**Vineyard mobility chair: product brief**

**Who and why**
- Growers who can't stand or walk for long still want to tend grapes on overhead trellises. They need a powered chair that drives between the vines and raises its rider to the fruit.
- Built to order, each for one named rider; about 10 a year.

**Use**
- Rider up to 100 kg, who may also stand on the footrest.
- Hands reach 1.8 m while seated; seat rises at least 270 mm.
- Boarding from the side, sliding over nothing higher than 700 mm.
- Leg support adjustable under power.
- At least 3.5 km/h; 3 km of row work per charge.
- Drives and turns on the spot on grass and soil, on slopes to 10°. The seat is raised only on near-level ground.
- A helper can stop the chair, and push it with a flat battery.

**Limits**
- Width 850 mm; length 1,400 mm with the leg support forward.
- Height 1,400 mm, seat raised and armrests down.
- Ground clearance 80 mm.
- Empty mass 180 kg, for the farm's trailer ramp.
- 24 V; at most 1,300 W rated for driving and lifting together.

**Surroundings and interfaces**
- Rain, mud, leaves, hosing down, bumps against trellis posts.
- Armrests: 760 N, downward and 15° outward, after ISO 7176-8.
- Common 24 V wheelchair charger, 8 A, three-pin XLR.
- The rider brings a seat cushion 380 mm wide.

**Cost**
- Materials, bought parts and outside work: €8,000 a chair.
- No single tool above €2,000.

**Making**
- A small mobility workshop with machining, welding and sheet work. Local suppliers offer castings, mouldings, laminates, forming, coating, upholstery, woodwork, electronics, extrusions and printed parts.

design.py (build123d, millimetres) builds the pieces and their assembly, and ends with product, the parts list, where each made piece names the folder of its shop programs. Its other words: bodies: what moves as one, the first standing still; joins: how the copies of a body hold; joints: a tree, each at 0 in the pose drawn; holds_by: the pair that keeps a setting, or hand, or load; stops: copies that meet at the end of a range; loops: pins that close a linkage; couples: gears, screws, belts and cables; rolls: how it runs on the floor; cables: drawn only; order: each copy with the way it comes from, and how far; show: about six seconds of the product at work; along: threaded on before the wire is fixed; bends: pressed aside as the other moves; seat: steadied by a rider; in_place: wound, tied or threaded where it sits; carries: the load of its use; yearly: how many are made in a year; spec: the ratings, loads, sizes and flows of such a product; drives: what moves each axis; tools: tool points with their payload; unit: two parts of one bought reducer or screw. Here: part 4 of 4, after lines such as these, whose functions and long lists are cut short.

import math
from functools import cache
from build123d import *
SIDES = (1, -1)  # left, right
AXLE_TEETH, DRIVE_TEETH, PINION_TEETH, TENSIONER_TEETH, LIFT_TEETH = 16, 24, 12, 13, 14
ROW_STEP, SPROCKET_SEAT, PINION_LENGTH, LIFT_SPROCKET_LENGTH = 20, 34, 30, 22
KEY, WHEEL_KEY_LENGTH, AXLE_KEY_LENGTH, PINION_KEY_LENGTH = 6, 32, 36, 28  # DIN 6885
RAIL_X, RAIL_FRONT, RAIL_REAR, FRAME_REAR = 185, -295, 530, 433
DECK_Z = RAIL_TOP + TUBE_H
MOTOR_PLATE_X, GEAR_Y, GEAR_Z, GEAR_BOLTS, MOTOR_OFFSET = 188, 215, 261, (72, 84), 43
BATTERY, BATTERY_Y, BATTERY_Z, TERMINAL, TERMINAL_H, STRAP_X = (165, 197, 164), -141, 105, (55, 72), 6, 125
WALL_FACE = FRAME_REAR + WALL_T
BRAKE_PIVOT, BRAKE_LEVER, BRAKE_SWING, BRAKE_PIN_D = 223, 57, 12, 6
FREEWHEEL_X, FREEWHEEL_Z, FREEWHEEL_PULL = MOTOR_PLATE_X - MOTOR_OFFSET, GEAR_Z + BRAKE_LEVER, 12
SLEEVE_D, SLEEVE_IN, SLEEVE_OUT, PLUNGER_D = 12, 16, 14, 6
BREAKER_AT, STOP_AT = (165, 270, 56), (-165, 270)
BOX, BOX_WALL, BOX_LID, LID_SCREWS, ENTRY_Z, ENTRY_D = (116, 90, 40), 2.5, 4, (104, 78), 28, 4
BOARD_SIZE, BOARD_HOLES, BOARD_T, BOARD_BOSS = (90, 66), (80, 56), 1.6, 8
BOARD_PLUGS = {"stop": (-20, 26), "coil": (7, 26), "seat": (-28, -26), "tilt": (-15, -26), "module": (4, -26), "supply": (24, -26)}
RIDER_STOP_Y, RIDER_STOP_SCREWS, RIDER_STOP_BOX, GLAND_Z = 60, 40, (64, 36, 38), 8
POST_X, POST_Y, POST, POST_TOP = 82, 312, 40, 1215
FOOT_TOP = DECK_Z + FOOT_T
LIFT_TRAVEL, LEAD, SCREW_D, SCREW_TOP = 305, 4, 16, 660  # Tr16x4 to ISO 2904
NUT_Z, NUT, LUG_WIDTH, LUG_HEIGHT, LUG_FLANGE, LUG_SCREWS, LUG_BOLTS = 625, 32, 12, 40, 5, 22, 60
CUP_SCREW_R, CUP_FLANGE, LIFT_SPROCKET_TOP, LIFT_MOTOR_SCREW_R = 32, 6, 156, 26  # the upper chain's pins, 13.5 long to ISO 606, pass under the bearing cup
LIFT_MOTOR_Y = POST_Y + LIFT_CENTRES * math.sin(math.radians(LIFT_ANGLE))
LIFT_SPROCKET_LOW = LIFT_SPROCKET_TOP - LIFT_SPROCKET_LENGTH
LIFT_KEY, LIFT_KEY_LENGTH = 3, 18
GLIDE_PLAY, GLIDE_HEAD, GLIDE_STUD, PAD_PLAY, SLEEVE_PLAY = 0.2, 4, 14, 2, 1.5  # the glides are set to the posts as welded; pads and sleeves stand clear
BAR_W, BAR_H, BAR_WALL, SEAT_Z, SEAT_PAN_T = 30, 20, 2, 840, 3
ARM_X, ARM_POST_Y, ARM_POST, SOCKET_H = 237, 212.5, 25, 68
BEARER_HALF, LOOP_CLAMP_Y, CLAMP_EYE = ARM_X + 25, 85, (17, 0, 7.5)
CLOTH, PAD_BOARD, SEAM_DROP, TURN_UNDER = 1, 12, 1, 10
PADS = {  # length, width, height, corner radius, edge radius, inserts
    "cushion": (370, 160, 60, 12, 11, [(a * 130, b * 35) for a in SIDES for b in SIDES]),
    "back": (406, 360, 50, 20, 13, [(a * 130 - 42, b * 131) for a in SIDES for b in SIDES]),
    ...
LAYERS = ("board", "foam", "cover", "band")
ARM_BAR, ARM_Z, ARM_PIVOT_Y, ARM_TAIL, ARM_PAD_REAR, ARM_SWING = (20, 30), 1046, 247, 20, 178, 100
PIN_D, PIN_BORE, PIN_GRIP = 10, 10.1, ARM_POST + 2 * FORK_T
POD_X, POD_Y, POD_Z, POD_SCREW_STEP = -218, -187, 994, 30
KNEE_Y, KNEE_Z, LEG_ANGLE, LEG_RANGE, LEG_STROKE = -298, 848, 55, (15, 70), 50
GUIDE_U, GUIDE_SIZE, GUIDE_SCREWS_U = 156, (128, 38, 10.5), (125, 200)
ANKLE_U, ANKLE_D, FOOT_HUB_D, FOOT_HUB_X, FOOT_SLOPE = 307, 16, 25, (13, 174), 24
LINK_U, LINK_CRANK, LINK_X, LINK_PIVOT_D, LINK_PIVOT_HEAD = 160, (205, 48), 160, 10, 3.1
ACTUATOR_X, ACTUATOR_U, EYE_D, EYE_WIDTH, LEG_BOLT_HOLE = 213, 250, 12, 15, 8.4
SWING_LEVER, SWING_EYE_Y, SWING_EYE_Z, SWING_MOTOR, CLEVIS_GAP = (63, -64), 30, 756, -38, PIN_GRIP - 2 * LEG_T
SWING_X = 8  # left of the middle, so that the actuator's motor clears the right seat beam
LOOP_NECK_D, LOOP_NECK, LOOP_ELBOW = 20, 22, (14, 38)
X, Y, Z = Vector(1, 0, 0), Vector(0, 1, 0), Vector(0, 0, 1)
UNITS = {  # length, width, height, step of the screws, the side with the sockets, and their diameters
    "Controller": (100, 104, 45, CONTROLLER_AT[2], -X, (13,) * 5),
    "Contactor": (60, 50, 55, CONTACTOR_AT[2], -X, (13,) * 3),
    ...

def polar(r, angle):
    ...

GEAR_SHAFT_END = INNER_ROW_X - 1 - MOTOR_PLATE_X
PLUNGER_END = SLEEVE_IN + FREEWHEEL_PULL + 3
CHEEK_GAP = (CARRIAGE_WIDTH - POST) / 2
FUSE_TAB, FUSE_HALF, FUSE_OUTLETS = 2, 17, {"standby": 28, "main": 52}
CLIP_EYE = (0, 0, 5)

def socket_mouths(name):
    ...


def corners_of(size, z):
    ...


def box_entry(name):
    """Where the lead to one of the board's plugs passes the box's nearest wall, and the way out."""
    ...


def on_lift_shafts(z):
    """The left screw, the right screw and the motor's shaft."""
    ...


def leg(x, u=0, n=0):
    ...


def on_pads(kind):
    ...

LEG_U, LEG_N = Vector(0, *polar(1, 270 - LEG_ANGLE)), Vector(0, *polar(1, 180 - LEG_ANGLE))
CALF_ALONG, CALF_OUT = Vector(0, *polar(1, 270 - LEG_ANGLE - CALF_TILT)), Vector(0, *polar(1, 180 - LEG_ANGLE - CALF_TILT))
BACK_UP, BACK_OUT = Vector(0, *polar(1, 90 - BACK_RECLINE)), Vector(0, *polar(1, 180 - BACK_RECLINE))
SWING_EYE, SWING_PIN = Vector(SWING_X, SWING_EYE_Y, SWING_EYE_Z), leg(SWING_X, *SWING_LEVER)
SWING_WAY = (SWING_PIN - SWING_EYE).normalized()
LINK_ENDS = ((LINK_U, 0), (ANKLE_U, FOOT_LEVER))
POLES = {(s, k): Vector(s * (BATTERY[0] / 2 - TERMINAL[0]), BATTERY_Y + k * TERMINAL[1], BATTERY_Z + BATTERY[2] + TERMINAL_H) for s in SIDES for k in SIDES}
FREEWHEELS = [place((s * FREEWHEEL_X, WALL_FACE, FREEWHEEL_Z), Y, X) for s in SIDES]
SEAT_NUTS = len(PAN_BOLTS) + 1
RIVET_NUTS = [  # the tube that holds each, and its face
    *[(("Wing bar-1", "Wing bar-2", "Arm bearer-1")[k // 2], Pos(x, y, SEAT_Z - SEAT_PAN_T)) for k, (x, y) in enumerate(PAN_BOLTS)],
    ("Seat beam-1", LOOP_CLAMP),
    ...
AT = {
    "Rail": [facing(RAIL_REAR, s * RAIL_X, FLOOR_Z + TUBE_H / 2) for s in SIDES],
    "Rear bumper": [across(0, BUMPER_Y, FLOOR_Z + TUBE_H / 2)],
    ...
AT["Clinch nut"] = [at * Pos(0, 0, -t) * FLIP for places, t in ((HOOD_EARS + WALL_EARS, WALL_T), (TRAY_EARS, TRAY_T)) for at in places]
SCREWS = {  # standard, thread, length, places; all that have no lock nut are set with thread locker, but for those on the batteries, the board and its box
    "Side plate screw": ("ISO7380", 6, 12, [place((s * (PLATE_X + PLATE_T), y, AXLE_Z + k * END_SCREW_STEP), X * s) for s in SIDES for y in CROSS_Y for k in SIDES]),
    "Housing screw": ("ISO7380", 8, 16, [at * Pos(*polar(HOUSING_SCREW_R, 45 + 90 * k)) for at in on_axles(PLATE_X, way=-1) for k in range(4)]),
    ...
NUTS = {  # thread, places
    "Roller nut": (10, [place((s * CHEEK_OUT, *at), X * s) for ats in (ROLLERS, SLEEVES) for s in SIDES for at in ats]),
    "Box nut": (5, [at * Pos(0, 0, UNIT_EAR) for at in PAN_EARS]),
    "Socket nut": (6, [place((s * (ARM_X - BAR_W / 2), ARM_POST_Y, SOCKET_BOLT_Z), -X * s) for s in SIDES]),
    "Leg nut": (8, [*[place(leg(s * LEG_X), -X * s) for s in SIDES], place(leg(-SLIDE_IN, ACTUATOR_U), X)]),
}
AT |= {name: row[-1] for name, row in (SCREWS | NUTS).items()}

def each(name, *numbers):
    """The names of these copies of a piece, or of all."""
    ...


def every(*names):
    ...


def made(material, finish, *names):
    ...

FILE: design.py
def bought(what, finish, material, grams, *threads, **words):
    return {"bought": what, "finish": finish, "material": material, "grams": grams, **({"threads": list(threads)} if threads else {}), **words}


def thread(d, start, way, length, male=False, pitch=None):
    return {"male": male, "d": d, "pitch": pitch or {3: 0.5, 4: 0.7, 5: 0.8, 6: 1, 8: 1.25}[d], "from": list(start), "to": list(Vector(start) + way * length)}


def pairs(how, one, other, *numbers):
    """Joins between numbered copies of two pieces; without numbers, the longer list is dealt out over the shorter."""
    a, b = len(AT[one]), len(AT[other])
    numbers = numbers or [(k * a // max(a, b) + 1, k * b // max(a, b) + 1) for k in range(max(a, b))]
    return [[f"{one}-{i}", f"{other}-{j}", how] for i, j in numbers]


def all_pairs(how, one, other):
    return [[a, b, how] for a in each(one) for b in each(other)]


def put(copies, way, travel):
    return {"put": copies, "from": list(way), "travel": travel}


def fit(name, travel, *numbers, way=1):
    """Steps that bring these copies in along their own axes."""
    steps = {}
    for copy in each(name, *numbers):
        axis = Plane(AT[name][int(copy.rpartition("-")[2]) - 1]).z_dir * way
        steps.setdefault(tuple(round(v, 5) + 0 for v in axis), []).append(copy)
    return [put(copies, axis, travel) for axis, copies in steps.items()]


def screw(name, *numbers):
    return fit(name, (SCREWS[name][2] if name in SCREWS else 15) + 3, *numbers)


def sideways(name, travel, way=1):
    """The left copies from the left and the right ones from the right."""
    copies = each(name)
    return [put(half, X * s * way, travel) for s, half in zip(SIDES, (copies[:len(copies) // 2], copies[len(copies) // 2:]))]


def group(name, first, steps, way, travel):
    return [{"group": name, "steps": [{"put": first}, *steps]}, put(["@" + name], way, travel)]


def upholster(kind, k, way):
    """Board, inserts, foam and cover of one pad, and the pad onto its place."""
    name, count = kind.capitalize(), len(PADS[kind][5])
    first = sum(len(on_pads(other)) for other in list(PADS)[:list(PADS).index(kind)]) + (k - 1) * count + 1
    steps = [*fit("Wood insert", 15, *range(first, first + count), way=-1), *fit(f"{name} foam", 20, k),
             *group(f"{kind} cover {k}", each(f"{name} band", k), fit(f"{name} cover", 20, k), way, 80)]
    return group(f"{kind} pad {k}", each(f"{name} board", k), steps, way, 80)


def bearing(name, k, way):
    return put([f"{name} bearing inner ring-{k}", f"{name} bearing outer ring-{k}"], way, 30)


def plate_wheels(k):
    """Those of one axle: the inner row's, and the outer row's if it has one."""
    i, place_on_side = divmod(k - 1, 3)
    return [each("Axle sprocket", 2 * i + 5), each("Axle sprocket", 2 * i + 6, 2 * i + 1), each("Drive sprocket", i + 1) + each("Axle sprocket", 2 * i + 2)][place_on_side]


def side_steps(i):
    """A side plate with its three axles, their bearings and sprockets."""
    out, axles = X * SIDES[i], range(3 * i + 1, 3 * i + 4)
    steps = [put(each("Bearing housing", *axles), out, 20), *screw("Housing screw", *range(12 * i + 1, 12 * i + 13))]
    for k in axles:
        steps += [bearing("Axle", k, out), put(each("Bearing spacer", k), -out, 50), bearing("Chain", k, -out)]
    steps += [put(each("Axle", *axles), out, 110), put(each("Axle ring", *axles), -out, 50), *fit("Axle key", 15, *axles)]
    for k in axles:
        steps += group(f"sprockets {k}", each("Sprocket hub", k), [put([wheel], out * way, 25) for wheel, way in zip(plate_wheels(k), (-1, 1))], -out, 45)
    two = (2 * i + 1, 2 * i + 2)
    steps += [*fit("End washer", 10, *axles), *screw("Axle screw", *axles), put([f"{size} tensioner post-{i + 1}" for size in ("Short", "Long")], -out, 20), *fit("Tensioner washer", 10, *two),
              *screw("Tensioner bolt", *two), *[put([f"Tensioner-{k}", f"Tensioner race-{k}"], -out, 20) for k in two], put(each("Tensioner clip", *two), Y * SIDES[i], 15)]
    return [*group(f"side {i + 1}", each(("Left", "Right")[i] + " side plate"), steps, out, 90), *screw("Side plate screw", *range(6 * i + 1, 6 * i + 7))]


def wheel_steps(k):
    out = X * SIDES[(k - 1) // 3]
    steps = [put([TYRES[k - 1]], -out, 100), put(each("Inner rim", k), -out, 50), *screw("Rim screw", *range(4 * k - 3, 4 * k + 1))]
    return [way_in(each("Wheel key", k), Z * 6, out * 40), *group(f"wheel {k}", each("Wheel", k), steps, out, 100), *fit("End washer", 30, k + 6), *screw("Axle screw", k + 6)]


def wheel_body(k):
    return [TYRES[k - 1], *[f"{name}-{k}" for name in ("Wheel", "Inner rim", "Axle", "Axle ring", "Bearing spacer", "Axle key", "Wheel key", "Sprocket hub", "Axle bearing inner ring", "Chain bearing inner ring")],
            *plate_wheels(k), *[copy for name in ("End washer", "Axle screw") for copy in each(name, k, k + 6)], *each("Rim screw", *range(4 * k - 3, 4 * k + 1))]


def foot_steps(i):
    """A footplate with its hub and lever onto the axle, and the slide after it."""
    out = X * SIDES[i]
    steps = [put(each("Foot lever", i + 1), out, 20), put(each(("Left", "Right")[i] + " footplate"), -out, 130)]
    return [*group(f"foot {i + 1}", each("Foot hub", i + 1), steps, out, 190), *screw("Footplate screw", 2 * i + 1, 2 * i + 2),
            *group(f"slide {i + 1}", each("Leg slide", i + 1), fit("Foot bush", 12, i + 1), out, 20)]


def hinge(name, on, moves, at, axis, **words):
    return {"name": name, "type": "hinge", "on": on, "moves": moves, "at": list(at), "axis": list(axis), **words}


def way_in(copies, *moves):
    return {"put": copies, "path": [list(move) for move in moves]}


def socket(name, k, body="frame"):
    """The end of a cable in a unit's socket: body, place, and the way out."""
    at = Plane(AT[name][0])
    mouth = at.from_local_coords(socket_mouths(name)[k])
    return body, mouth, at.from_local_coords(socket_mouths(name)[k] + UNITS[name][4]) - mouth


def plug(name):
    """The end of a lead on the interlock board, and its way out through the box's wall."""
    box, (mouth, way) = AT["Board box"][0].position, box_entry(name)
    end, wall = box + Z * (BOARD_BOSS + BOARD_T) + BOARD_PLUGS[name], box + mouth - way * BOX_WALL / 2
    return ("frame", end, Z), ("frame", (end + wall) / 2 + (Z - way) * 4), ("frame", wall, way)


def pole(s, k, way):
    return "frame", POLES[s, k] + Z * 3 + way * 5, way


def fuse(name):
    return "frame", POLES[1, 1] + (FUSE_OUTLETS[name], FUSE_HALF, 8), Y


def clipped(body, name, k, eye, way=1):
    """A cable's straight way through the eye of a clip."""
    at = Plane(AT[name][k - 1])
    return [(body, at.from_local_coords(Vector(eye) + Y * end * way), at.y_dir * way) for end in (-8, 8)]


def breaker_stud(k):
    return "frame", Vector(BREAKER_AT[0], FRAME_REAR - 42, BREAKER_AT[1] + k * 18), -Y


def rider_stop(k):
    return end_on("right arm", "Rider stop", (k * (RIDER_STOP_BOX[0] / 2 + 8), 0, GLAND_Z), X * k)


def end_on(body, name, local, way):
    """The end of a cable at a place on a piece."""
    at = Plane(AT[name][0])
    return body, at.from_local_coords(Vector(local)), at.from_local_coords(Vector(way)) - at.origin


def cable(d, finish, *points):
    """From one end to the other; an end is (body, place, the way out), and a point between is (x, y, z) on the frame, (body, place) or (body, place, heading)."""
    points = [p if isinstance(p[0], str) else ("frame", p) for p in points]
    places = [Vector(p[1]) for p in points]
    smooth = [(b - a).normalized() * (c - b).length + (c - b).normalized() * (b - a).length for a, b, c in zip(places, places[1:], places[2:])]
    ways = [points[0][2], *[p[2] if len(p) == 3 else way for p, way in zip(points[1:], smooth)], -points[-1][2]]
    return {"d": d, "finish": f"{finish} rubber", "through": [[p[0], list(at), list(way.normalized())] for p, at, way in zip(points, places, ways)]}


def plugged(end, length):
    """A cable's end, and the straight length of its plug."""
    body, mouth, way = end
    return end, (body, mouth + way * length, way)


def on(body, *places):
    return [(body, p) for p in places]


def layers(*kinds):
    return every(*[f"{kind.capitalize()} {layer}" for kind in kinds for layer in LAYERS])


HANDS = ("left", "right")
FROM_BELOW = (-Z * 110, -Y * 600)
TYRES = every("Left tyre", "Right tyre")
WHEEL_BODIES = [f"{hand} {which} wheel" for hand in HANDS for which in ("front", "middle", "rear")]
WHEEL_JOINTS = [name.replace("rear wheel", "drive") for name in WHEEL_BODIES]
GEARMOTOR = "wheelchair DC motor 24 V 550 W, geared 32:1 at a right angle, with brake 24 V 6.7 W and its release lever"
LIFT_MOTOR = "DC motor 24 V 150 W, geared 12:1, with brake, Hall encoder and hand crank socket"
LEAD_SET = "lead screw set Tr16x4 with square bronze nut and finished 10 mm end"
LENGTH_ACTUATOR = "linear actuator 24 V 25 W, 750 N, 50 mm stroke, with limit switches and Hall sensor"
SWING_ACTUATOR = "self-locking linear actuator 24 V 100 W, 5000 N, 100 mm stroke, with limit switches and Hall sensor"
IDLER = "idler sprocket 08B-1, 13 teeth, on a sealed 6001 ball bearing"
FREEWHEEL = "twist-lock pull control M12x1 with T-handle, 12 mm travel, and its friction brake"
POD = "wheelchair joystick pod 24 V with power, horn and speed controls and XLR charging socket"

product = {
    "name": "Six-wheeled vineyard power chair with mast lift",
    "yearly": 10,
    "pieces": {
        **made("mild steel S235", "black paint", "Rail", "Cross tube", "Rear cross tube", "Mast tube", "End plate", "Nose rib", "Motor plate", "Battery tray", "Electrics tray", "Mast foot", "Post gusset",
               "Rear upright", "Rear bar", "Rear bumper", "Tie bush", "Arm fork", "Arm stop", "Pod hanger", "Pod stem", "Pod plate"),
        **made("structural steel S355", "black paint", "Post", "Arm post", "Arm tie", "Long arm bar", "Short arm bar"),
        **made("aluminium 5052-H32", "#c9cbce paint", "Left side plate", "Right side plate", "Belly pan"),
        **made("aluminium 5052-H32", "aluminium", "Left chain guard", "Right chain guard", "Lift guard"),
        **made("structural steel S355", "blackened steel", "Sprocket hub"),
        **made("aluminium 5052-H32", "#1e1f22 paint", "Rear wall", "Left footplate", "Right footplate"),
        **made("aluminium 6061-T6", "aluminium", "Bearing housing", "Bearing cup", "Carriage web", "Outer cheek", "Inner cheek", "Carriage tie", "Nut lug", "Seat beam", "Wing bar", "Wing edge", "Arm bearer",
               "Actuator bar", "Arm socket", "Back bracket", "Knee bracket", "Knee bar", "Swing lug", "Seat pan"),
        **made("aluminium 6061-T6", "#ececee paint", "Wheel", "Inner rim"),
        **made("aluminium 6061-T6", "black paint", "Pod clamp"),
        **made("aluminium 6061-T6", "#1b1b1d aluminium", "Guide half"),
        **made("steel C45", "zinc steel", "Axle"),
        **made("free-cutting steel 11SMnPb30", "zinc steel", "Bearing spacer", "Axle ring", "End washer", "Lift spacer", "Lift washer", "Roller spacer", "Short tensioner post", "Long tensioner post"),
        **made("stainless steel 304", "stainless steel", "Leg rail", "Leg tube", "Calf bar", "Swing lever", "Leg slide", "Foot axle", "Foot hub", "Foot lever", "Foot collar", "Knee sleeve", "Knee post", "Slide post", "Clevis pin",
               "Thrust collar"),
        **made("stainless steel 304", "#26272b paint", "Foot link"),
        **made("phosphor bronze", "bronze", "Link pivot", "Arm bush"),
        **made("acetal (POM)", "black plastic", "Slide pad", "Guide sleeve", "Link washer"),
        **made("ASA", "#101020 plastic", "Cover", "Hood"),
        **made("rubber EPDM", "#16161f rubber", "Bumper wrap"),
        **made("plywood", "black paint", *[f"{kind.capitalize()} board" for kind in PADS]),
        **made("foam", "#24252a foam", *[f"{kind.capitalize()} foam" for kind in PADS]),
        **made("fabric", "#1d1e24 fabric", *[f"{kind.capitalize()} {layer}" for kind in PADS if kind != "calf" for layer in ("cover", "band")]),
        **made("leather", "#1e1c31 plastic", "Calf cover", "Calf band"),  # vinyl leather
        **made("FR4", "green plastic", "Interlock board"),
        **{name: {"bought": f"{standard} M{d}x{length}"} for name, (standard, d, length, _) in SCREWS.items()},
        **{name: {"bought": f"ISO7040 M{d}"} for name, (d, _) in NUTS.items()},
        **{name: {"bought": "ISO7089 M8"} for name in ("Eye washer", "Tensioner washer")},
        "Glide nut": {"bought": "ISO4035 M8"},
        "Clinch nut": {"bought": "CLINCH M5"},
        **{f"Axle bearing {ring} ring": {"bought": "BEARING 6204"} for ring in ("inner", "outer")},
        **{f"{name} bearing {ring} ring": bought(what, "steel", "bearing steel 100Cr6", round(grams * share)) for ring, share in (("inner", 0.3), ("outer", 0.7)) for name, what, grams in (
            ("Chain", "double-row ball bearing 4204-2RS, 20 x 47 x 18, C0 12.5 kN", 140), ("Lift", "double-row angular contact ball bearing 3200-2RS, 10 x 30 x 14, C0 4.3 kN", 50))},
        "Lift seal": bought("radial shaft seal 16 x 24 x 7", "black rubber", "rubber NBR", 4),
        "Slot lip": bought("self-adhesive lip strip 15 x 1", "black rubber", "rubber EPDM", 6),
        "Glide": bought("adjusting screw M8 with a 20 mm acetal face", "black plastic", "stainless steel 304", 9, thread(8, (0, 0, CHEEK_GAP - GLIDE_PLAY - GLIDE_HEAD), -Z, GLIDE_STUD, male=True)),
        **{f"{hand} tyre": bought(f"lug tyre 3.50-6 with inner tube and bent valve, {hand.lower()} hand", "#464034 rubber", "rubber NR", 1700) for hand in ("Left", "Right")},
        **{name: bought(f"parallel key DIN 6885 A {key}x{key}x{length}", "steel", "steel C45", round(key * key * length * 0.0075))
           for name, key, length in (("Axle key", KEY, AXLE_KEY_LENGTH), ("Wheel key", KEY, WHEEL_KEY_LENGTH), ("Pinion key", KEY, PINION_KEY_LENGTH), ("Lift key", LIFT_KEY, LIFT_KEY_LENGTH))},
        **{name: bought(f"weld-on plate wheel 08B-1, {teeth} hardened teeth, bore {SPROCKET_SEAT}", "blackened steel", "steel C45", grams)
           for name, teeth, grams in (("Axle sprocket", AXLE_TEETH, 130), ("Drive sprocket", DRIVE_TEETH, 355))},
        "Pinion": bought("sprocket 08B-1, 12 hardened teeth, bore 20 with keyway", "blackened steel", "steel C45", 185),
        "Tensioner": bought(IDLER, "blackened steel", "steel C45", 100),
        "Tensioner race": bought(IDLER, "steel", "bearing steel 100Cr6", 7),
        "Lift sprocket": bought("sprocket 06B-1, 14 hardened teeth, bore 10 with keyway", "blackened steel", "steel C45", 125),
        "Twin sprocket": bought("double-single sprocket 06B-1, 14 hardened teeth, bore 10 with keyway", "blackened steel", "steel C45", 145),
        "Axle chain": bought("roller chain 08B-1, 70 links, with joining link", "steel", "steel C45", 610),
        "Drive chain": bought("roller chain 08B-1, 44 links, with joining link", "steel", "steel C45", 385),
        "Lift chain": bought("roller chain 06B-1, 34 links, with joining link", "steel", "steel C45", 130),
        "Gearmotor": bought(GEARMOTOR, "dark grey paint", "aluminium A380", 6400, *[thread(8, (a * GEAR_BOLTS[0] / 2, b * GEAR_BOLTS[1] / 2, 0), -Z, 16) for a in SIDES for b in SIDES]),
        "Gearmotor shaft": bought(GEARMOTOR, "steel", "steel C45", 320, thread(8, (0, 0, GEAR_SHAFT_END), -Z, 20)),
        "Brake lever": bought(GEARMOTOR, "zinc steel", "mild steel S235", 60),
        "Freewheel sleeve": bought(FREEWHEEL, "zinc steel", "free-cutting steel 11SMnPb30", 25, thread(SLEEVE_D, (0, 0, 0), -Z, SLEEVE_IN, male=True, pitch=1)),
        "Freewheel handle": bought(FREEWHEEL, "#d8b21c plastic", "PA6", 25),
        "Freewheel nut": bought("panel nut M12x1", "zinc steel", "mild steel S235", 2, thread(SLEEVE_D, (0, 0, 0), Z, 3, pitch=1)),
        "Lift motor": bought(LIFT_MOTOR, "black paint", "mild steel S235", 2300, *[thread(5, (*polar(LIFT_MOTOR_SCREW_R, 45 + 90 * k), 0), Z, 12) for k in range(4)]),
        "Lift motor shaft": bought(LIFT_MOTOR, "steel", "steel C45", 130, thread(4, (0, 0, LIFT_SPROCKET_LOW + 1 - FOOT_TOP), Z, 14)),
        "Lead screw": bought(LEAD_SET, "steel", "steel C45", 620, thread(4, (0, 0, LIFT_SPROCKET_LOW + 1 - DECK_Z), Z, 14)),
        "Lead nut": bought(LEAD_SET, "bronze", "phosphor bronze", 340, *[thread(6, (-NUT / 2, 0, k * LUG_SCREWS / 2), X, 7.5) for k in SIDES]),
        "Roller": bought("track roller NATR10-PP", "steel", "bearing steel 100Cr6", 48),
        "Roller race": bought("track roller NATR10-PP", "steel", "bearing steel 100Cr6", 17),
        "Length actuator": bought(LENGTH_ACTUATOR, "aluminium", "aluminium 6061-T6", 750),
        "Length rod": bought(LENGTH_ACTUATOR, "chrome", "steel C45", 170),
        "Swing actuator": bought(SWING_ACTUATOR, "aluminium", "aluminium 6061-T6", 1450),
        "Swing rod": bought(SWING_ACTUATOR, "chrome", "steel C45", 250),
        "Joystick pod": bought(POD, "#2b2c30 plastic", "ABS", 420, *[thread(5, (k * POD_SCREW_STEP / 2, 0, 0), Z, 10) for k in SIDES]),
        "Joystick": bought(POD, "black plastic", "ABS", 40),
        "Battery": bought("sealed lead-acid battery 12 V 45 Ah, 197 x 165 x 170, M6 terminals", "grey plastic", "ABS", 14000,
                          *[thread(6, (TERMINAL[0], k * TERMINAL[1], BATTERY[2] + TERMINAL_H), -Z, 14) for k in SIDES]),
        "Battery strap": bought("webbing strap 25 mm with cam buckle", "black fabric", "fabric", 45),
        "Battery buffer": bought("self-adhesive rubber strip 20 x 5", "black rubber", "rubber EPDM", 17),
        "Fuse box": bought("battery pole fuse box with lid, 32 V, with a 100 A fuse and a self-resetting 10 A fuse", "red plastic", "PA6-GF30", 70),
        "Controller": bought("wheelchair drive controller 24 V, 2 x 120 A, with brake outputs", "black paint", "aluminium A380", 900),
        "Contactor": bought("DC contactor 24 V 150 A, coil 5 W", "black plastic", "PBT-GF30", 380),
        "Breaker": bought("thermal circuit breaker 48 V 80 A with reset button", "black plastic", "bakelite", 140, *[thread(5, (k * BREAKER_AT[2] / 2, 0, 0), -Z, 10) for k in SIDES]),
        "Actuator module": bought("actuator driver module 24 V, 3 x 15 A, fused, with standby and charge input, creep, raise-inhibit and drive-inhibit inputs and a switched 1 A output", "black plastic", "PC", 420),
        "Tilt switch": bought("tilt switch 24 V 0.5 A, opens at 5 degrees", "black plastic", "PBT-GF30", 40),
        "Seat switch": bought("inductive proximity switch 24 V 0.2 A, 20 mm range on all metals", "#d8641c plastic", "PBT-GF30", 130),
        "Junction box": bought("junction box with four keyed sockets, 24 V 10 A", "black plastic", "PA6-GF30", 110),
        "Stop button": bought("emergency stop switch 22 mm, 24 V 3 A, twist release", "red plastic", "PA6", 45, thread(22, (0, 0, 0), -Z, 18, male=True, pitch=1)),
        "Stop button nut": bought("panel nut M22x1", "black plastic", "PA6", 3, thread(22, (0, 0, 0), Z, 5, pitch=1)),
        "Rider stop": bought("emergency stop switch in an IP65 case with two glands, 24 V 3 A, twist release", "red plastic", "PC", 110, *[thread(5, (k * RIDER_STOP_SCREWS / 2, 0, 0), Z, 12) for k in SIDES]),
        "Board box": bought("IP65 enclosure base 116 x 90 x 40 with membrane entries", "grey plastic", "PC", 95,
                            *[thread(3, at, -Z, 10) for at in corners_of(LID_SCREWS, BOX[2])], *[thread(3, at, -Z, 6.5) for at in corners_of(BOARD_HOLES, BOARD_BOSS)]),
        "Box lid": bought("IP65 enclosure lid 116 x 90 with its gasket", "grey plastic", "PC", 45),
        "Loop plug": bought("IP67 bulkhead socket M20x1.5 with elbow plug, 24 V 10 A", "black plastic", "PA6-GF30", 55, thread(LOOP_NECK_D, (0, 0, 0), -Z, LOOP_NECK, male=True, pitch=1.5)),
        "Loop plug nut": bought("panel nut M20x1.5", "black plastic", "PA6", 3, thread(LOOP_NECK_D, (0, 0, 0), Z, 6, pitch=1.5)),
        "Crank plug": bought("blind grommet for a 24 mm hole", "black rubber", "rubber EPDM", 4),
        "Loop clamp": bought("rubber-lined P-clip for a 12 mm cable", "black rubber", "stainless steel 304", 9),
        "Lead clip": bought("self-adhesive cable clip, 4 to 6 mm", "black plastic", "PA6", 1),
        "Grommet": bought("top-hat sealing grommet, bore 20, for a 24 mm hole", "black rubber", "rubber EPDM", 5),
        "Sealing washer": bought("soft sealing washer 20 x 32", "black rubber", "rubber EPDM", 3),
        "Window trim": bought("edge trim for 2 mm sheet", "black rubber", "rubber EPDM", 6),
        "Rear bar cap": bought("ribbed domed plug for 28 x 2 tube", "black rubber", "TPE", 10),
        "Post cap": bought("ribbed plug for 40 x 40 x 3 tube, bright", "#dcdde0 plastic", "LDPE", 12),
        "Arm cap": bought("ribbed plug for 30 x 20 x 3 tube", "black plastic", "LDPE", 4),
        "Bar cap": bought("ribbed plug for 30 x 20 x 3 tube, grey", "#c4c6c9 plastic", "LDPE", 3),

        "Bearer cap": bought("ribbed plug for 50 x 20 x 3 tube, grey", "#c4c6c9 plastic", "LDPE", 5),
        "Beam cap": bought("ribbed plug for 50 x 50 x 4 tube, grey", "#c4c6c9 plastic", "LDPE", 12),
        "Tie cap": bought("ribbed plug for 25 x 25 x 3 tube", "black plastic", "LDPE", 4),
        "Rail cap": bought("ribbed plug for 40 x 30 x 2 tube", "black plastic", "LDPE", 7),
        "Side plug": bought("blanking plug for a 32 mm hole", "black rubber", "rubber EPDM", 9),
        "Knee bush": bought("flanged plain bush 16 x 18 x 10", "bronze", "sintered bronze", 7),
        "Foot bush": bought("flanged plain bush 16 x 18 x 9", "bronze", "sintered bronze", 7),
        **{name: {"bought": "DIN6799 8"} for name in ("Clip", "Tensioner clip")},
        "Rivet nut": bought("countersunk rivet nut M6", "zinc steel", "mild steel S235", 4, thread(6, (0, 0, 0), Z, 13)),
        "Wood insert": bought("flanged screw-in insert for wood M6 x 12", "zinc steel", "mild steel S235", 4, thread(6, (0, 0, 0), Z, PAD_BOARD), thread(10, (0, 0, CLOTH), Z, PAD_BOARD - CLOTH, male=True, pitch=-2.5)),
        "Belt tongue": bought("lap belt 50 mm, closing on 600 to 1000 mm, tongue half with adjuster", "#141416 fabric", "fabric", 105),
        "Belt buckle": bought("lap belt 50 mm, closing on 600 to 1000 mm, buckle half with adjuster", "#141416 fabric", "fabric", 165),
    },
    "bodies": {
        "frame": every("Rail"),
        **{name: wheel_body(k + 1) for k, name in enumerate(WHEEL_BODIES)},
        **{f"{hand} pinion": [*[f"{name}-{i + 1}" for name in ("Gearmotor shaft", "Pinion", "Pinion key", "Pinion screw")], f"End washer-{i + 13}"] for i, hand in enumerate(HANDS)},
        **{f"{hand} screw": [f"{name}-{i + 1}" for name in ("Lead screw", "Thrust collar", "Lift bearing inner ring", "Lift spacer", "Lift key", "Lift sprocket", "Lift washer", "Lift shaft screw")] for i, hand in enumerate(HANDS)},
        "lift shaft": ["Lift motor shaft-1", "Twin sprocket-1", "Lift key-3", "Lift washer-3", "Lift shaft screw-3"],
        **{f"tensioner {k}": each("Tensioner", k) for k in range(1, 5)},
        **{f"{hand} {body}": each(name, i + 1) for i, hand in enumerate(HANDS) for body, name in (("brake lever", "Brake lever"), ("freewheel", "Freewheel handle"))},
        "seat": [*every("Carriage web", "Outer cheek", "Inner cheek", "Carriage tie", "Nut lug", "Lead nut", "Slide pad", "Glide", "Glide nut", "Roller race", "Roller spacer", "Guide sleeve", "Seat beam", "Wing bar", "Wing edge",
                        "Arm bearer", "Actuator bar", "Arm socket", "Bar cap", "Bearer cap", "Beam cap", "Tie cap", "Back bracket", "Knee bracket", "Knee bar", "Knee bush", "Swing lug", "Loop clamp", "Seat pan", "Junction box", "Belt tongue", "Belt buckle", "Arm post",
                        "Arm tie", "Tie bush", "Arm fork", "Arm stop", "Roller bolt", "Roller nut", "Lug screw", "Lead nut screw", "Seat pan screw", "Box screw", "Box nut", "Loop clamp screw", "Socket bolt", "Socket nut", "Arm tie screw"),
                 *layers("cushion", "back"), *each("Wood insert", *range(1, 13)), *each("Pad screw", *range(1, 13)), *each("Clevis pin", 1, 2, 3), *each("Clip", 1, 2, 3), *each("Rivet nut", *range(1, SEAT_NUTS + 1)), *each("Lead clip", 1, 2, 3)],
        **{f"roller {k}": each("Roller", k) for k in range(1, 5)},
        "left arm": ["Long arm bar-1", *each("Arm cap", 1, 2), *layers("long arm"), *each("Arm bush", 1, 2), *each("Wood insert", 13, 14), *each("Arm pad screw", 1, 2)],
        "right arm": ["Short arm bar-1", *each("Arm cap", 3, 4), *each("Lead clip", 4, 5), *layers("short arm"), *each("Arm bush", 3, 4), *each("Wood insert", 15, 16), *each("Arm pad screw", 3, 4),
                      *every("Pod hanger", "Pod clamp", "Pod stem", "Pod plate", "Joystick pod", "Clamp screw", "Pod screw", "Rider stop", "Rider stop screw")],
        "stick": each("Joystick"),
        "leg": [*every("Leg rail", "Leg tube", "Calf bar", "Swing lever", "Guide half", "Guide screw", "Knee sleeve", "Knee post", "Knee bolt", "Knee post bolt", "Length rod"), *layers("calf"),
                *each("Wood insert", 17, 18, 19, 20), *each("Pad screw", 13, 14, 15, 16), "Clevis pin-4", "Clip-4", "Eye washer-1",
                *[copy for name in ("Leg nut", "Link pivot", "Link washer", "Link screw") for copy in each(name, 1, 2)]],
        "slide": [*every("Leg slide", "Foot bush", "Slide post", "Slide post bolt", "Length actuator"), "Eye washer-2", "Leg nut-3"],
        "feet": [*every("Foot axle", "Foot collar", "Foot axle screw", "Foot hub", "Foot lever", "Left footplate", "Right footplate", "Footplate screw"), *each("End washer", 15, 16),
                 *[copy for name in ("Link pivot", "Link washer", "Link screw") for copy in each(name, 3, 4)]],
        **{f"{hand} link": each("Foot link", i + 1) for i, hand in enumerate(HANDS)},
        "swing case": each("Swing actuator"),
        "swing rod": each("Swing rod"),
    },
    "joins": [
        # MIG fillet welds: the frame with its mast, the arm frame, and the pod's hanger and stem
        *[join for tube in ("Cross tube", "Rear cross tube", "Mast tube", "Battery tray", "Rear bumper") for join in all_pairs("weld", "Rail", tube)],
        *pairs("weld", "End plate", "Cross tube", (1, 1), (2, 2), (4, 1), (5, 2)), *pairs("weld", "End plate", "Rear cross tube", (3, 1), (6, 1)),
        *pairs("weld", "Electrics tray", "Cross tube", (1, 2)), *pairs("weld", "Pod hanger", "Short arm bar"),
        *[join for one, other in (("Nose rib", "Rail"), ("Motor plate", "Rail"), ("Motor plate", "Mast tube"), ("Electrics tray", "Mast tube"), ("Mast foot", "Mast tube"), ("Mast foot", "Rear cross tube"),
                                  ("Post", "Mast foot"), ("Post gusset", "Post"), ("Post gusset", "Mast foot"), ("Rear upright", "Rear cross tube"), ("Rear bar", "Rear upright"),
                                  ("Arm post", "Arm tie"), ("Tie bush", "Arm tie"), ("Arm fork", "Arm post"), ("Arm fork", "Arm stop"), ("Pod plate", "Pod stem")) for join in pairs("weld", one, other)],
        *[[wheel, f"Sprocket hub-{k}", "weld"] for k in range(1, 7) for wheel in plate_wheels(k)],
        # TIG fillet welds: the aluminium carriage with the seat frame, and the stainless leg frame
        *[join for bar in ("Wing bar", "Arm bearer", "Actuator bar", "Knee bar") for join in all_pairs("weld", "Seat beam", bar)], *all_pairs("weld", "Wing bar", "Wing edge"), *pairs("weld", "Actuator bar", "Wing edge"),
        *pairs("weld", "Knee bracket", "Wing bar", (1, 1), (2, 1)), *pairs("weld", "Knee bracket", "Knee bar"), *pairs("weld", "Swing lug", "Wing bar", (1, 2), (2, 2)),
        *[join for one, other in (("Outer cheek", "Carriage web"), ("Inner cheek", "Carriage web"), ("Carriage tie", "Carriage web"), ("Seat beam", "Carriage web"), ("Seat beam", "Outer cheek"),
                                  ("Seat beam", "Inner cheek"), ("Arm socket", "Arm bearer"), ("Back bracket", "Outer cheek"), ("Swing lug", "Actuator bar"),
                                  ("Leg rail", "Leg tube"), ("Leg rail", "Calf bar"), ("Swing lever", "Leg tube"), ("Foot lever", "Foot hub")) for join in pairs("weld", one, other)],
        # The bearings' outer rings are pressed; their inner rings slide on, and the end screws clamp them.
        *pairs("press", "Axle bearing outer ring", "Bearing housing"), *pairs("press", "Chain bearing outer ring", "Bearing housing"), *pairs("press", "Lift seal", "Mast foot"),
        *[join for one, other in (("Lift bearing outer ring", "Bearing cup"), ("Rear bar cap", "Rear bar"), ("Post cap", "Post"), ("Knee bush", "Knee bracket"),
                                  ("Foot bush", "Leg slide"), ("Slide pad", "Inner cheek"), ("Window trim", "Rear wall"), ("Bearer cap", "Arm bearer"), ("Beam cap", "Seat beam"), ("Tie cap", "Arm tie"), ("Rail cap", "Rail")) for join in pairs("press", one, other)],
        *pairs("press", "Side plug", "Left side plate", (1, 1)), *pairs("press", "Side plug", "Right side plate", (2, 1)),
        *pairs("press", "Arm bush", "Long arm bar", (1, 1), (2, 1)), *pairs("press", "Arm bush", "Short arm bar", (3, 1), (4, 1)),
        *pairs("press", "Arm cap", "Long arm bar", (1, 1), (2, 1)), *pairs("press", "Arm cap", "Short arm bar", (3, 1), (4, 1)),
        *[[nut, "Rear wall-1" if k < 8 else "Electrics tray-1", "press"] for k, nut in enumerate(each("Clinch nut"))],
        *pairs("press", "Bar cap", "Wing bar"),
        *[[nut, tube, "crimp"] for nut, (tube, _) in zip(each("Rivet nut"), RIVET_NUTS)],
        *[[tyre, f"Wheel-{k + 1}", "press"] for k, tyre in enumerate(TYRES)],  # the tube's air holds the beads on the rim
        *pairs("tie", "Battery strap", "Battery"), *pairs("tie", "Battery strap", "Battery tray"),  # drawn tight by its buckle
        *pairs("glue", "Bumper wrap", "Belly pan"), *pairs("glue", "Battery buffer", "Rail"), *pairs("glue", "Slot lip", "Post"),
        *[[clip, base, "glue"] for clip, base in zip(each("Lead clip"), ("Seat beam-2", "Seat beam-2", "Arm post-2", "Short arm bar-1", "Short arm bar-1"))],
        *pairs("glue", "Pinion screw", "Gearmotor shaft"),  # thread locker
        # Each band is sewn to its top panel, and glued where it is turned under the board; its staples are not drawn
        *[join for kind in PADS for how, one, other in (("glue", "foam", "board"), ("glue", "band", "board"), ("sew", "cover", "band"))
          for join in pairs(how, f"{kind.capitalize()} {one}", f"{kind.capitalize()} {other}")],
    ],
    "joints": [
        *[hinge(joint, "frame", body, at.position, X) for joint, body, at in zip(WHEEL_JOINTS, WHEEL_BODIES, AT["Wheel"])],
        *[hinge(f"{hand} pinion", "frame", f"{hand} pinion", at.position, X) for hand, at in zip(HANDS, AT["Pinion"])],
        *[hinge(f"tensioner {k + 1}", "frame", f"tensioner {k + 1}", at.position, X) for k, at in enumerate(AT["Tensioner"])],
        *[{"name": f"{hand} freewheel", "type": "slide", "on": "frame", "moves": f"{hand} freewheel", "at": list(FREEWHEELS[i].position), "axis": list(Y), "range": [0, FREEWHEEL_PULL],
           "holds_by": [f"Freewheel sleeve-{i + 1}", f"Freewheel handle-{i + 1}"]} for i, hand in enumerate(HANDS)],
        *[hinge(f"{hand} brake lever", "frame", f"{hand} brake lever", at.position, -X, range=[0, BRAKE_SWING]) for hand, at in zip(HANDS, AT["Brake lever"])],
        *[hinge(name, "frame", name, at.position, Z) for name, at in zip(("left screw", "right screw", "lift shaft"), on_lift_shafts(DECK_Z))],
        {"name": "lift", "type": "slide", "on": "frame", "moves": "seat", "at": [0, POST_Y, NUT_Z], "axis": list(Z), "range": [-LIFT_TRAVEL, 0]},
        *[hinge(f"roller {k + 1}", "seat", f"roller {k + 1}", at.position, X) for k, at in enumerate(AT["Roller"])],
        *[hinge(f"{hand} armrest", "seat", f"{hand} arm", (s * ARM_X, ARM_PIVOT_Y, ARM_Z), -X, range=[0, ARM_SWING]) for s, hand in zip(SIDES, HANDS)],
        {"name": "joystick", "type": "ball", "on": "right arm", "moves": "stick", "at": list(AT["Joystick"][0].position), "axis": list(Z), "range": [-18, 18], "holds_by": "hand"},  # the pod's own spring centres it
        hinge("leg swing", "seat", "leg", leg(0), -X, range=[angle - LEG_ANGLE for angle in LEG_RANGE]),
        {"name": "leg length", "type": "slide", "on": "leg", "moves": "slide", "at": list(leg(0, GUIDE_U)), "axis": list(LEG_U), "range": [0, LEG_STROKE]},
        hinge("ankle", "slide", "feet", leg(0, ANKLE_U), -X),
        *[hinge(f"{hand} link", "leg", f"{hand} link", leg(s * LINK_X, LINK_U), -X) for s, hand in zip(SIDES, HANDS)],
        hinge("swing eye", "seat", "swing case", SWING_EYE, X),
        {"name": "swing rod", "type": "slide", "on": "swing case", "moves": "swing rod", "at": list(SWING_EYE + SWING_WAY * 150), "axis": list(SWING_WAY), "range": [-68, 32]},
    ],
    "loops": [{"between": ["swing rod", "leg"], "at": list(SWING_PIN), "axis": list(X)},
              *[{"between": [f"{hand} link", "feet"], "at": list(leg(s * LINK_X, *LINK_ENDS[1])), "axis": list(X)} for s, hand in zip(SIDES, HANDS)]],
    "stops": [
        *[{"joint": "lift", "at": at, "between": ["Nut lug-1", "Post-1"]} for at in (-LIFT_TRAVEL, 0)],
        *[{"joint": f"{hand} freewheel", "at": at, "between": [f"Freewheel handle-{i + 1}", f"Freewheel sleeve-{i + 1}"]} for i, hand in enumerate(HANDS) for at in (0, FREEWHEEL_PULL)],
        *[{"joint": f"{hand} armrest", "at": at, "between": [bar, f"{stop}-{i + 1}"]} for i, (hand, bar) in enumerate(zip(HANDS, every("Long arm bar", "Short arm bar"))) for at, stop in ((0, "Arm post"), (ARM_SWING, "Arm stop"))],
    ],
    "couples": [
        *[couple for i, hand in enumerate(HANDS) for couple in (
            {"follows": f"{hand} pinion", "drive": f"{hand} drive", "between": [f"Pinion-{i + 1}", f"Drive sprocket-{i + 1}"], "belt": f"Drive chain-{i + 1}"},
            {"follows": f"{hand} middle wheel", "drive": f"{hand} drive", "between": each("Axle sprocket", 2 * i + 1, 2 * i + 2), "belt": f"Axle chain-{2 * i + 2}"},
            {"follows": f"{hand} front wheel", "drive": f"{hand} middle wheel", "between": each("Axle sprocket", 2 * i + 5, 2 * i + 6), "belt": f"Axle chain-{2 * i + 1}"},
            {"follows": f"tensioner {2 * i + 1}", "drive": f"{hand} drive", "between": [f"Tensioner-{2 * i + 1}", f"Axle sprocket-{2 * i + 2}"], "belt": f"Axle chain-{2 * i + 2}"},
            {"follows": f"tensioner {2 * i + 2}", "drive": f"{hand} middle wheel", "between": [f"Tensioner-{2 * i + 2}", f"Axle sprocket-{2 * i + 6}"], "belt": f"Axle chain-{2 * i + 1}"},
            {"follows": f"{hand} brake lever", "drive": f"{hand} freewheel", "ratio": BRAKE_SWING / FREEWHEEL_PULL, "cable": True})],
        {"follows": "left screw", "drive": "lift", "ratio": -360 / LEAD, "between": ["Lead screw-1", "Lead nut-1"], "unit": True},  # the right screw lifts half the load in the same way
        {"follows": "lift shaft", "drive": "left screw", "between": ["Twin sprocket-1", "Lift sprocket-1"], "belt": "Lift chain-1"},
        {"follows": "right screw", "drive": "lift shaft", "between": ["Lift sprocket-2", "Twin sprocket-1"], "belt": "Lift chain-2"},
        *[{"follows": f"roller {k + 1}", "drive": "lift", "between": [roller, f"Post-{k // 2 + 1}"], "friction": True} for k, roller in enumerate(each("Roller"))],
    ],
    "bends": [[lip, other] for i in range(2) for lip in each("Slot lip", 2 * i + 1, 2 * i + 2) for other in each("Nut lug", i + 1) + each("Lead nut screw", 2 * i + 1, 2 * i + 2)],
    "rolls": {"along": list(-Y), "wheels": [[joint, tyre] for joint, tyre in zip(WHEEL_JOINTS, TYRES)]},
    "drives": [
        *[{"joint": f"{hand} drive", "by": [f"Gearmotor-{i + 1}", f"Gearmotor shaft-{i + 1}"], "rated": 60, "peak": 160, "speed": 403, "brake": True} for i, hand in enumerate(HANDS)],
        # 4.3 N m at 270 rpm, on screws that are 33 % efficient
        {"joint": "lift", "by": ["Lift motor-1", "Lift motor shaft-1"], "rated": 2200, "peak": 4000, "speed": 18, "brake": True},
        {"joint": "leg swing", "by": ["Swing actuator-1", "Swing rod-1"], "rated": 375, "peak": 450, "speed": 4},
        {"joint": "leg length", "by": ["Length actuator-1", "Length rod-1"], "rated": 750, "peak": 900, "speed": 10},
    ],
    "tools": [{"on": "Seat pan-1", "at": [0, 0, SEAT_Z], "payload_kg": 100}],
    "carries": [{"on": ["Seat pan-1"], "newtons": 1000}, {"on": ["Left footplate-1", "Right footplate-1"], "newtons": 1000}],
    # Supply: two batteries in series, 24 V 45 Ah, through a 100 A fuse on the plus pole, the 80 A breaker and the contactor to the controller (16 mm2, 120 A peak).
    # Drive motors (72 A peak, at under half of full voltage) and their brakes (0.3 A): the controller's outputs, one four-core cable each (2 x 6 mm2, 2 x 0.75 mm2).
    # Standby and charge rail, 24 V 10 A, for an 8 A charger: from the plus pole through a self-resetting fuse to the actuator module, and on to the pod's power button and XLR socket (2.5 mm2, and 1 mm2 along the armrest).
    # It passes neither contactor nor stop button, so the chair charges when off, stopped or flat; switched off, it draws 2 mA.
    # Control rail, 24 V 1 A: the module's switched output, live only while the pod is on, feeds the interlock board and through it the contactor's coil.
    # Both stop buttons, the rider's and the attendant's, lie in series with that coil; either one cuts all drives, and the brakes close.
    # Seat rail, 24 V 15 A with the bus: from the controller to the actuator module, which drives the lift motor (12 A peak), its brake and its Hall encoder by one cable.
    # Leg actuators (5 A each), pod and rider's stop: from the module to the plug in the cover, through the wrapped loop to the junction box, and from there by their leads.
    # Between its clamp and the plug the loop is 500 mm long; as the seat comes down it lies forward in a U over the cover, clear of the mast.
    # Seat switch and tilt switch: one relay each on the board, whose contacts reach the module's creep and raise-inhibit inputs.
    # A second contact of each, in parallel, keeps the module's drive-inhibit input off. Past 5 degrees with the seat up both are open:
    # the module stops the drives by the bus, but can still lower the seat.
    # By the Hall sensors the module stops the lift 3 mm short of its stops, and keeps the leg rest at 20 degrees or more in the lift's lowest 60 mm, clear of the cover.
    # Without power, the two handles at the rear free the drive brakes, and a crank through the cover's hump moves the seat.
    # The leads' ring lugs and plugs are not drawn
    "cables": [
        cable(8, "black", pole(1, -1, -X), pole(-1, -1, X)),
        cable(8, "red", fuse("main"), (82, -6, 271), (94, 56, 230), (128, 275, 216), (152, 332, 238), breaker_stud(-1)),
        cable(8, "red", breaker_stud(1), (140, 351, 296), (84, 358, 285), (49, 411, 228), (42, 445, 236), socket("Contactor", 0)),
        cable(8, "red", *plugged(socket("Contactor", 2), 47), (61, 467, 225), (39, 465, 216), (18, 463, 225), ("frame", (9, 462, 246), Z), socket("Controller", 4)),
        cable(8, "black", pole(-1, 1, Y), (-26, 11, 267), (-25, 200, 247), (-35, 320, 206), (-45, 436, 218), socket("Controller", 1)),
        cable(9, "black", ("frame", Vector(95, 30, GEAR_Z), -X), (38, 98, 252), (43, 203, 239), (50, 355, 210), (22, 419, 213), socket("Controller", 3)),
        cable(9, "black", ("frame", Vector(-95, 30, GEAR_Z), X), (-40, 79, 253), (-40, 213, 241), (-49, 291, 220), (-56, 436, 220), socket("Controller", 0)),
        cable(7, "grey", socket("Actuator module", 0), (-45, 120, 217), (-40, 220, 222), (-39, 301, 218), (-33, 434, 222), socket("Controller", 2)),
        cable(7, "black", socket("Actuator module", 1), (-26, 122, 221), (-3, 253, 290), ("frame", Vector(0, LIFT_MOTOR_Y - 39, FOOT_TOP + 120), -Y)),
        cable(12, "black", *plugged(socket("Actuator module", 5), 30), (59, 154, 250), (77, 155, 281), (193, 101, 336), end_on("frame", "Loop plug", -Z * LOOP_NECK, -Z)),
        cable(12, "black", *plugged(socket("Junction box", 0, "seat"), 40), *on("seat", (24, 116, 782)), *clipped("seat", "Loop clamp", 1, CLAMP_EYE, -1), ("seat", (98, 26, 750), Vector(8, -10, -4)),
              ("frame", (182, 10, 424), Vector(10, 7, -3)), end_on("frame", "Loop plug", (0, -LOOP_ELBOW[1], LOOP_ELBOW[0]), -Y)),
        cable(6, "black", socket("Junction box", 3, "seat"), *on("seat", (-33, 160, 806), (-62, 134, 823), (-119, 135, 823), (-166, 170, 800), (-233, 237, 819), (-258, 233, 879)),
              *clipped("seat", "Lead clip", 3, CLIP_EYE, -1), *on("seat", (-263, 247, 1029)), *on("right arm", (-263, 233, 1055)), *clipped("right arm", "Lead clip", 4, CLIP_EYE, -1), rider_stop(1)),
        cable(5, "black", rider_stop(-1), *clipped("right arm", "Lead clip", 5, CLIP_EYE, -1), *on("right arm", (-251, -102, 1008), (-243, -189, 971), (-231, -235, 963), (-221, -247, 983)),
              ("right arm", Vector(POD_X, POD_Y - 53, POD_Z + 6), -Y - Z)),
        cable(5, "black", socket("Junction box", 1, "seat"), *on("seat", (-10, 136, 787), (-26, 60, 761)), ("swing case", SWING_EYE + SWING_WAY * 18 + X * SWING_MOTOR, -SWING_WAY)),
        cable(4, "red", socket("Junction box", 2, "seat"), *on("seat", (-30, 120, 800)), *clipped("seat", "Lead clip", 1, CLIP_EYE, -1), *clipped("seat", "Lead clip", 2, CLIP_EYE, -1),
              *on("seat", (-46, -230, 776)), *on("leg", leg(-70, 72, -62), leg(-135, 80, -58), leg(-182, 70, -32), leg(-194, 52, 12), leg(-208, 80, 38)), ("slide", leg(-ACTUATOR_X, ACTUATOR_U - 114, 38), -LEG_U)),
        cable(4, "red", socket("Actuator module", 2), (4, 90, 209), (17, 65, 260), (43, -10, 274), fuse("standby")),
        cable(4, "black", socket("Actuator module", 2), (-27, 91, 232), (-10, 71, 269), (0, -20, 276), pole(-1, 1, (X + Y).normalized())),
        cable(4, "grey", *plug("supply"), (32, 104, 205), socket("Actuator module", 4)),
        cable(4, "grey", *plug("module"), socket("Actuator module", 3)),
        cable(4, "grey", *plug("stop"), (-18, 277, 206), (-95, 287, 206), (-120, 298, 216), (-152, 334, 245), ("frame", Vector(STOP_AT[0], WALL_FACE - 42, STOP_AT[1]), -Y)),
        cable(4, "grey", *plug("coil"), (37, 309, 203), (46, 386, 203), (51, 427, 223), socket("Contactor", 1)),
        cable(4, "grey", *plug("seat"), (-25, 113, 207), (-68, 164, 219), socket("Seat switch", 0)),
        cable(4, "grey", *plug("tilt"), (2, 100, 208), (-43, 89, 197), socket("Tilt switch", 0)),
        *[cable(2, "grey", (f"{hand} brake lever", at.position + (0, 6, BRAKE_LEVER), Y), (f"{hand} freewheel", handle.position - Y * PLUNGER_END, -Y)) | {"finish": "stainless steel"}
          for hand, at, handle in zip(HANDS, AT["Brake lever"], FREEWHEELS)],  # the freewheel's pull wires
    ],
    "order": [
        {"put": each("Rail")}, put(every("Cross tube", "Rear cross tube", "Mast tube"), Z, 50), *sideways("End plate", 20), *sideways("Nose rib", 20, -1), put(each("Motor plate"), Z, 60), put(each("Battery tray"), Z, 90),
        put(each("Rear bumper"), Y, 40),
        *group("mast", each("Mast foot"), [put(each("Post"), Z, 20), put(each("Post gusset"), Y, 30)], Z, 40),
        *group("tray", each("Electrics tray"), fit("Clinch nut", 8, *range(9, 17)), Z, 30), put(each("Rear upright"), Z, 30), put(each("Rear bar"), Y + Z, 40),
        *fit("Rivet nut", 16, *range(SEAT_NUTS + 1, len(RIVET_NUTS) + 1), way=-1), *fit("Rear bar cap", 20), *fit("Rail cap", 100), put(each("Battery buffer"), Z, 60),
        put(each("Lift seal"), -Z, 20), *[put([lip], -X * SIDES[k // 2], 10) for k, lip in enumerate(each("Slot lip"))],
        *[step for k in (1, 2) for step in group(f"lead screw {k}", each("Lead screw", k), [put(each("Lead nut", k), Z, 70), put(each("Thrust collar", k), -Z, 60)], Z, 1085)],
        *[step for k in (1, 2) for step in group(f"lift bearing {k}", each("Bearing cup", k), [bearing("Lift", k, Z)], -Z, 50)], *screw("Cup screw"),
        put(every("Lift motor", "Lift motor shaft"), Z, 60), *screw("Lift motor screw"), put(each("Lift spacer"), -Z, 35), *fit("Lift key", 8), put(every("Lift sprocket", "Twin sprocket"), -Z, 30),
        *fit("Lift washer", 10), *screw("Lift shaft screw"), {"put": each("Lift chain"), "in_place": "threaded"}, put(each("Lift guard"), -Z, 100), *screw("Lift guard screw"),
        *[step for k, s in enumerate(SIDES, 1) for step in (
            {"group": f"gearmotor {k}", "steps": [{"put": [f"Gearmotor-{k}", f"Gearmotor shaft-{k}", f"Brake lever-{k}"]}, *fit("Pinion key", 10, k)]}, way_in([f"@gearmotor {k}"], -X * s * 40, Z * 150))],
        *screw("Gearmotor screw"), *fit("Pinion", 35), *fit("End washer", 10, 13, 14), *screw("Pinion screw"),
        *side_steps(0), *side_steps(1), {"put": every("Axle chain", "Drive chain"), "in_place": "threaded"}, *fit("Side plug", 12),
        *[way_in([guard], Z * 135, X * s * 5, -Y * 60, Z * 150) for s, guard in zip(SIDES, every("Left chain guard", "Right chain guard"))], *screw("Guard screw"),
        put(every("Actuator module", "Tilt switch", "Seat switch"), Z, 150), *screw("Unit screw", *range(5, 11)), put(each("Board box"), Z, 150), *screw("Unit screw", 11, 12),
        put(each("Interlock board"), Z, 150), *screw("Board screw"), put(each("Box lid"), Z, 150), *screw("Lid screw"),
        *group("pan", each("Belly pan"), [put(each("Bumper wrap"), -Y, 100)], -Y, 900), *screw("Pan screw"),
        {"group": "rear wall", "steps": [
            {"put": each("Rear wall")}, *fit("Clinch nut", 8, *range(1, 9)), put(every("Window trim", "Controller", "Contactor", "Stop button"), Y, 50), *screw("Stop button nut"), put(each("Breaker"), -Y, 20),
            *screw("Breaker screw"), *screw("Unit screw", 1, 2, 3, 4), *[put([f"Freewheel sleeve-{k}", f"Freewheel handle-{k}"], Y, 40) for k in (1, 2)], *fit("Freewheel nut", 35)]},
        way_in(["@rear wall"], Y * 50, Z * 50, Y * 100),
        *screw("Wall screw"), put(each("Hood"), Y, 70), *screw("Hood screw"),
        *[step for k in range(1, 7) for step in wheel_steps(k)],
        *group("carriage", each("Carriage web"), [
            put(each("Seat beam"), -Y, 20), *sideways("Inner cheek", 20, -1), *sideways("Outer cheek", 20), put(each("Carriage tie"), -Y, 20),
            # The lugs are welded to their two bars on the bench, where no beam is in the torch's way.
            *group("lug frame", each("Wing bar", 2) + each("Actuator bar"), [put(each("Swing lug"), -Z, 20)], Z, 100), put(each("Wing bar", 1) + each("Arm bearer"), Z, 30),
            *sideways("Wing edge", 40), put(each("Arm socket"), Y, 20), *sideways("Back bracket", 20), put(each("Knee bar"), X, 300), *sideways("Knee bracket", 220),
            *fit("Slide pad", 8), *fit("Glide", 16), *screw("Glide nut"), *fit("Rivet nut", 16, *range(1, SEAT_NUTS + 1), way=-1), *fit("Loop clamp", 10), *screw("Loop clamp screw"), *fit("Lead clip", 10, 1, 2),
            *fit("Knee bush", 15), *fit("Bar cap", 15), *fit("Bearer cap", 15), *fit("Beam cap", 15)], Z, 700),
        *[step for k, way in enumerate((-Z, Y, -Z, Y), 1) for step in (put([f"Roller-{k}", f"Roller race-{k}"], way, 60), put(each("Roller spacer", 2 * k - 1, 2 * k), way, 60))],
        put(each("Guide sleeve", 1, 3), Y, 50), put(each("Guide sleeve", 2, 4), Z, 50), *screw("Roller bolt"), *screw("Roller nut"),
        *fit("Nut lug", 20, way=-1), *screw("Lug screw"), *screw("Lead nut screw"), *fit("Post cap", 20),
        way_in(each("Seat pan"), Z * 28, -Y * 520), put(every("Belt tongue", "Belt buckle"), Z, 20), *screw("Seat pan screw"),
        way_in(each("Junction box"), *FROM_BELOW), *screw("Box screw"), way_in(each("Box nut"), *FROM_BELOW),
        *upholster("cushion", 1, Z), *upholster("cushion", 2, Z), way_in(each("Pad screw", *range(1, 9)), *FROM_BELOW),
        {"group": "arm frame", "steps": [{"put": each("Arm tie")}, *fit("Tie bush", 30), put(each("Arm post"), -Y, 20), put(each("Arm fork", 1, 3), X, 20), put(each("Arm fork", 2, 4), -X, 20), put(each("Arm stop"), Y, 30),
                                         *fit("Tie cap", 15), *fit("Lead clip", 10, 3)]},
        way_in(["@arm frame"], Z * 58, -Y * 70, Z * 340),
        *screw("Arm tie screw"), *screw("Socket bolt"), *screw("Socket nut"), *upholster("back", 1, BACK_OUT), *screw("Pad screw", 9, 10, 11, 12),
        *group("left arm", each("Long arm bar"), [*fit("Arm bush", 15, 1, 2), *fit("Arm cap", 15, 1, 2)], -Y, 80),
        *group("right arm", each("Short arm bar"), [put(each("Pod hanger"), -Z, 20), *fit("Arm bush", 15, 3, 4), *fit("Arm cap", 15, 3, 4), *fit("Lead clip", 10, 4, 5),
                                                    *fit("Rider stop", 10), *screw("Rider stop screw")], -Y, 80),
        *fit("Clevis pin", 40, 1, 2), *upholster("long arm", 1, Z), *upholster("short arm", 1, Z), *fit("Arm pad screw", 45), put(each("Pod clamp"), -Z, 40),
        *group("pod", each("Pod stem"), [put(each("Pod plate"), Z, 20), put(every("Joystick pod", "Joystick"), Z, 20), *screw("Pod screw")], -Y, 50), *screw("Clamp screw"),
        *group("leg frame", each("Leg tube"), [*sideways("Swing lever", 170 + SWING_X), *sideways("Leg rail", 20), put(each("Calf bar"), -CALF_OUT, 30)], -Y, 80),
        *fit("Knee sleeve", 20), *fit("Knee post", 20), *screw("Knee bolt"), *screw("Leg nut", 1),
        *upholster("calf", 1, CALF_OUT), *upholster("calf", 2, CALF_OUT), way_in(each("Pad screw", 13, 14, 15, 16), -CALF_OUT * 50, X * 600), *fit("Guide half", 20, 1, 2),
        *group("foot axle", each("Foot axle"), [put(each("Foot collar"), X, 200), *foot_steps(0), *foot_steps(1), *fit("End washer", 10, 15, 16), *screw("Foot axle screw")], LEG_U, 170),
        *fit("Guide half", 20, 3, 4, way=-1), *screw("Guide screw"),
        *fit("Link washer", 8), *sideways("Foot link", 15, -1), *fit("Link pivot", 10), *screw("Link screw"),
        *fit("Slide post", 20), put(every("Length actuator", "Length rod"), -X, 30), *fit("Eye washer", 10), *screw("Knee post bolt"), *screw("Slide post bolt"), way_in(each("Leg nut", 2, 3), X * 20, LEG_N * 150, -Y * 300),
        put(every("Swing actuator", "Swing rod"), -Z, 80), way_in(each("Clevis pin", 3), -X * (PIN_GRIP + 4.3), -Z * 110, X * 500), *fit("Clevis pin", 40, 4),
        *[put([copy], -Plane(at).x_dir, 15) for copy, at in zip(each("Clip"), AT["Clip"])],
        # Batteries and cover go in last, and come out first, with the seat raised by its motor or the crank.
        *[way_in([battery], Z * 230, -Y * 700) for battery in each("Battery")], {"put": each("Battery strap"), "in_place": "threaded"}, put(each("Fuse box"), Z, 20), *screw("Pole bolt"),
        {"group": "cover", "steps": [{"put": each("Cover")}, put(every("Grommet", "Crank plug"), Z, 20), *fit("Loop plug", 30), put(each("Sealing washer"), -Z, 30), *screw("Loop plug nut")]},
        way_in(["@cover"], Z * 25, -Y * 1000), *screw("Cover screw"),
    ],
    "show": [
        {"move": {"lift": -280, "leg swing": 15, "left armrest": 90}, "seconds": 1.5},
        {"move": {"left armrest": 0, "joystick.tilt": 15}, "seconds": 0.6},
        {"move": {"roll": 700}, "seconds": 1.6},
        {"move": {"joystick.tilt": 0, "lift": 0}, "seconds": 1.5},
        {"move": {"leg swing": -30, "leg length": 45}, "seconds": 1},
        {"move": {"leg swing": 0, "leg length": 0}, "seconds": 0.8},
    ],
    "spec": {"grams": 135000, "volts": 24, "watts": 1300,
             "loads": [{"on": "Long arm bar-1", "newtons": 760, "way": list(-Z.rotate(Axis.Y, -15)), "at": [ARM_X, -150, ARM_Z]}]},  # ISO 7176-8: down, and 15 degrees outward
}
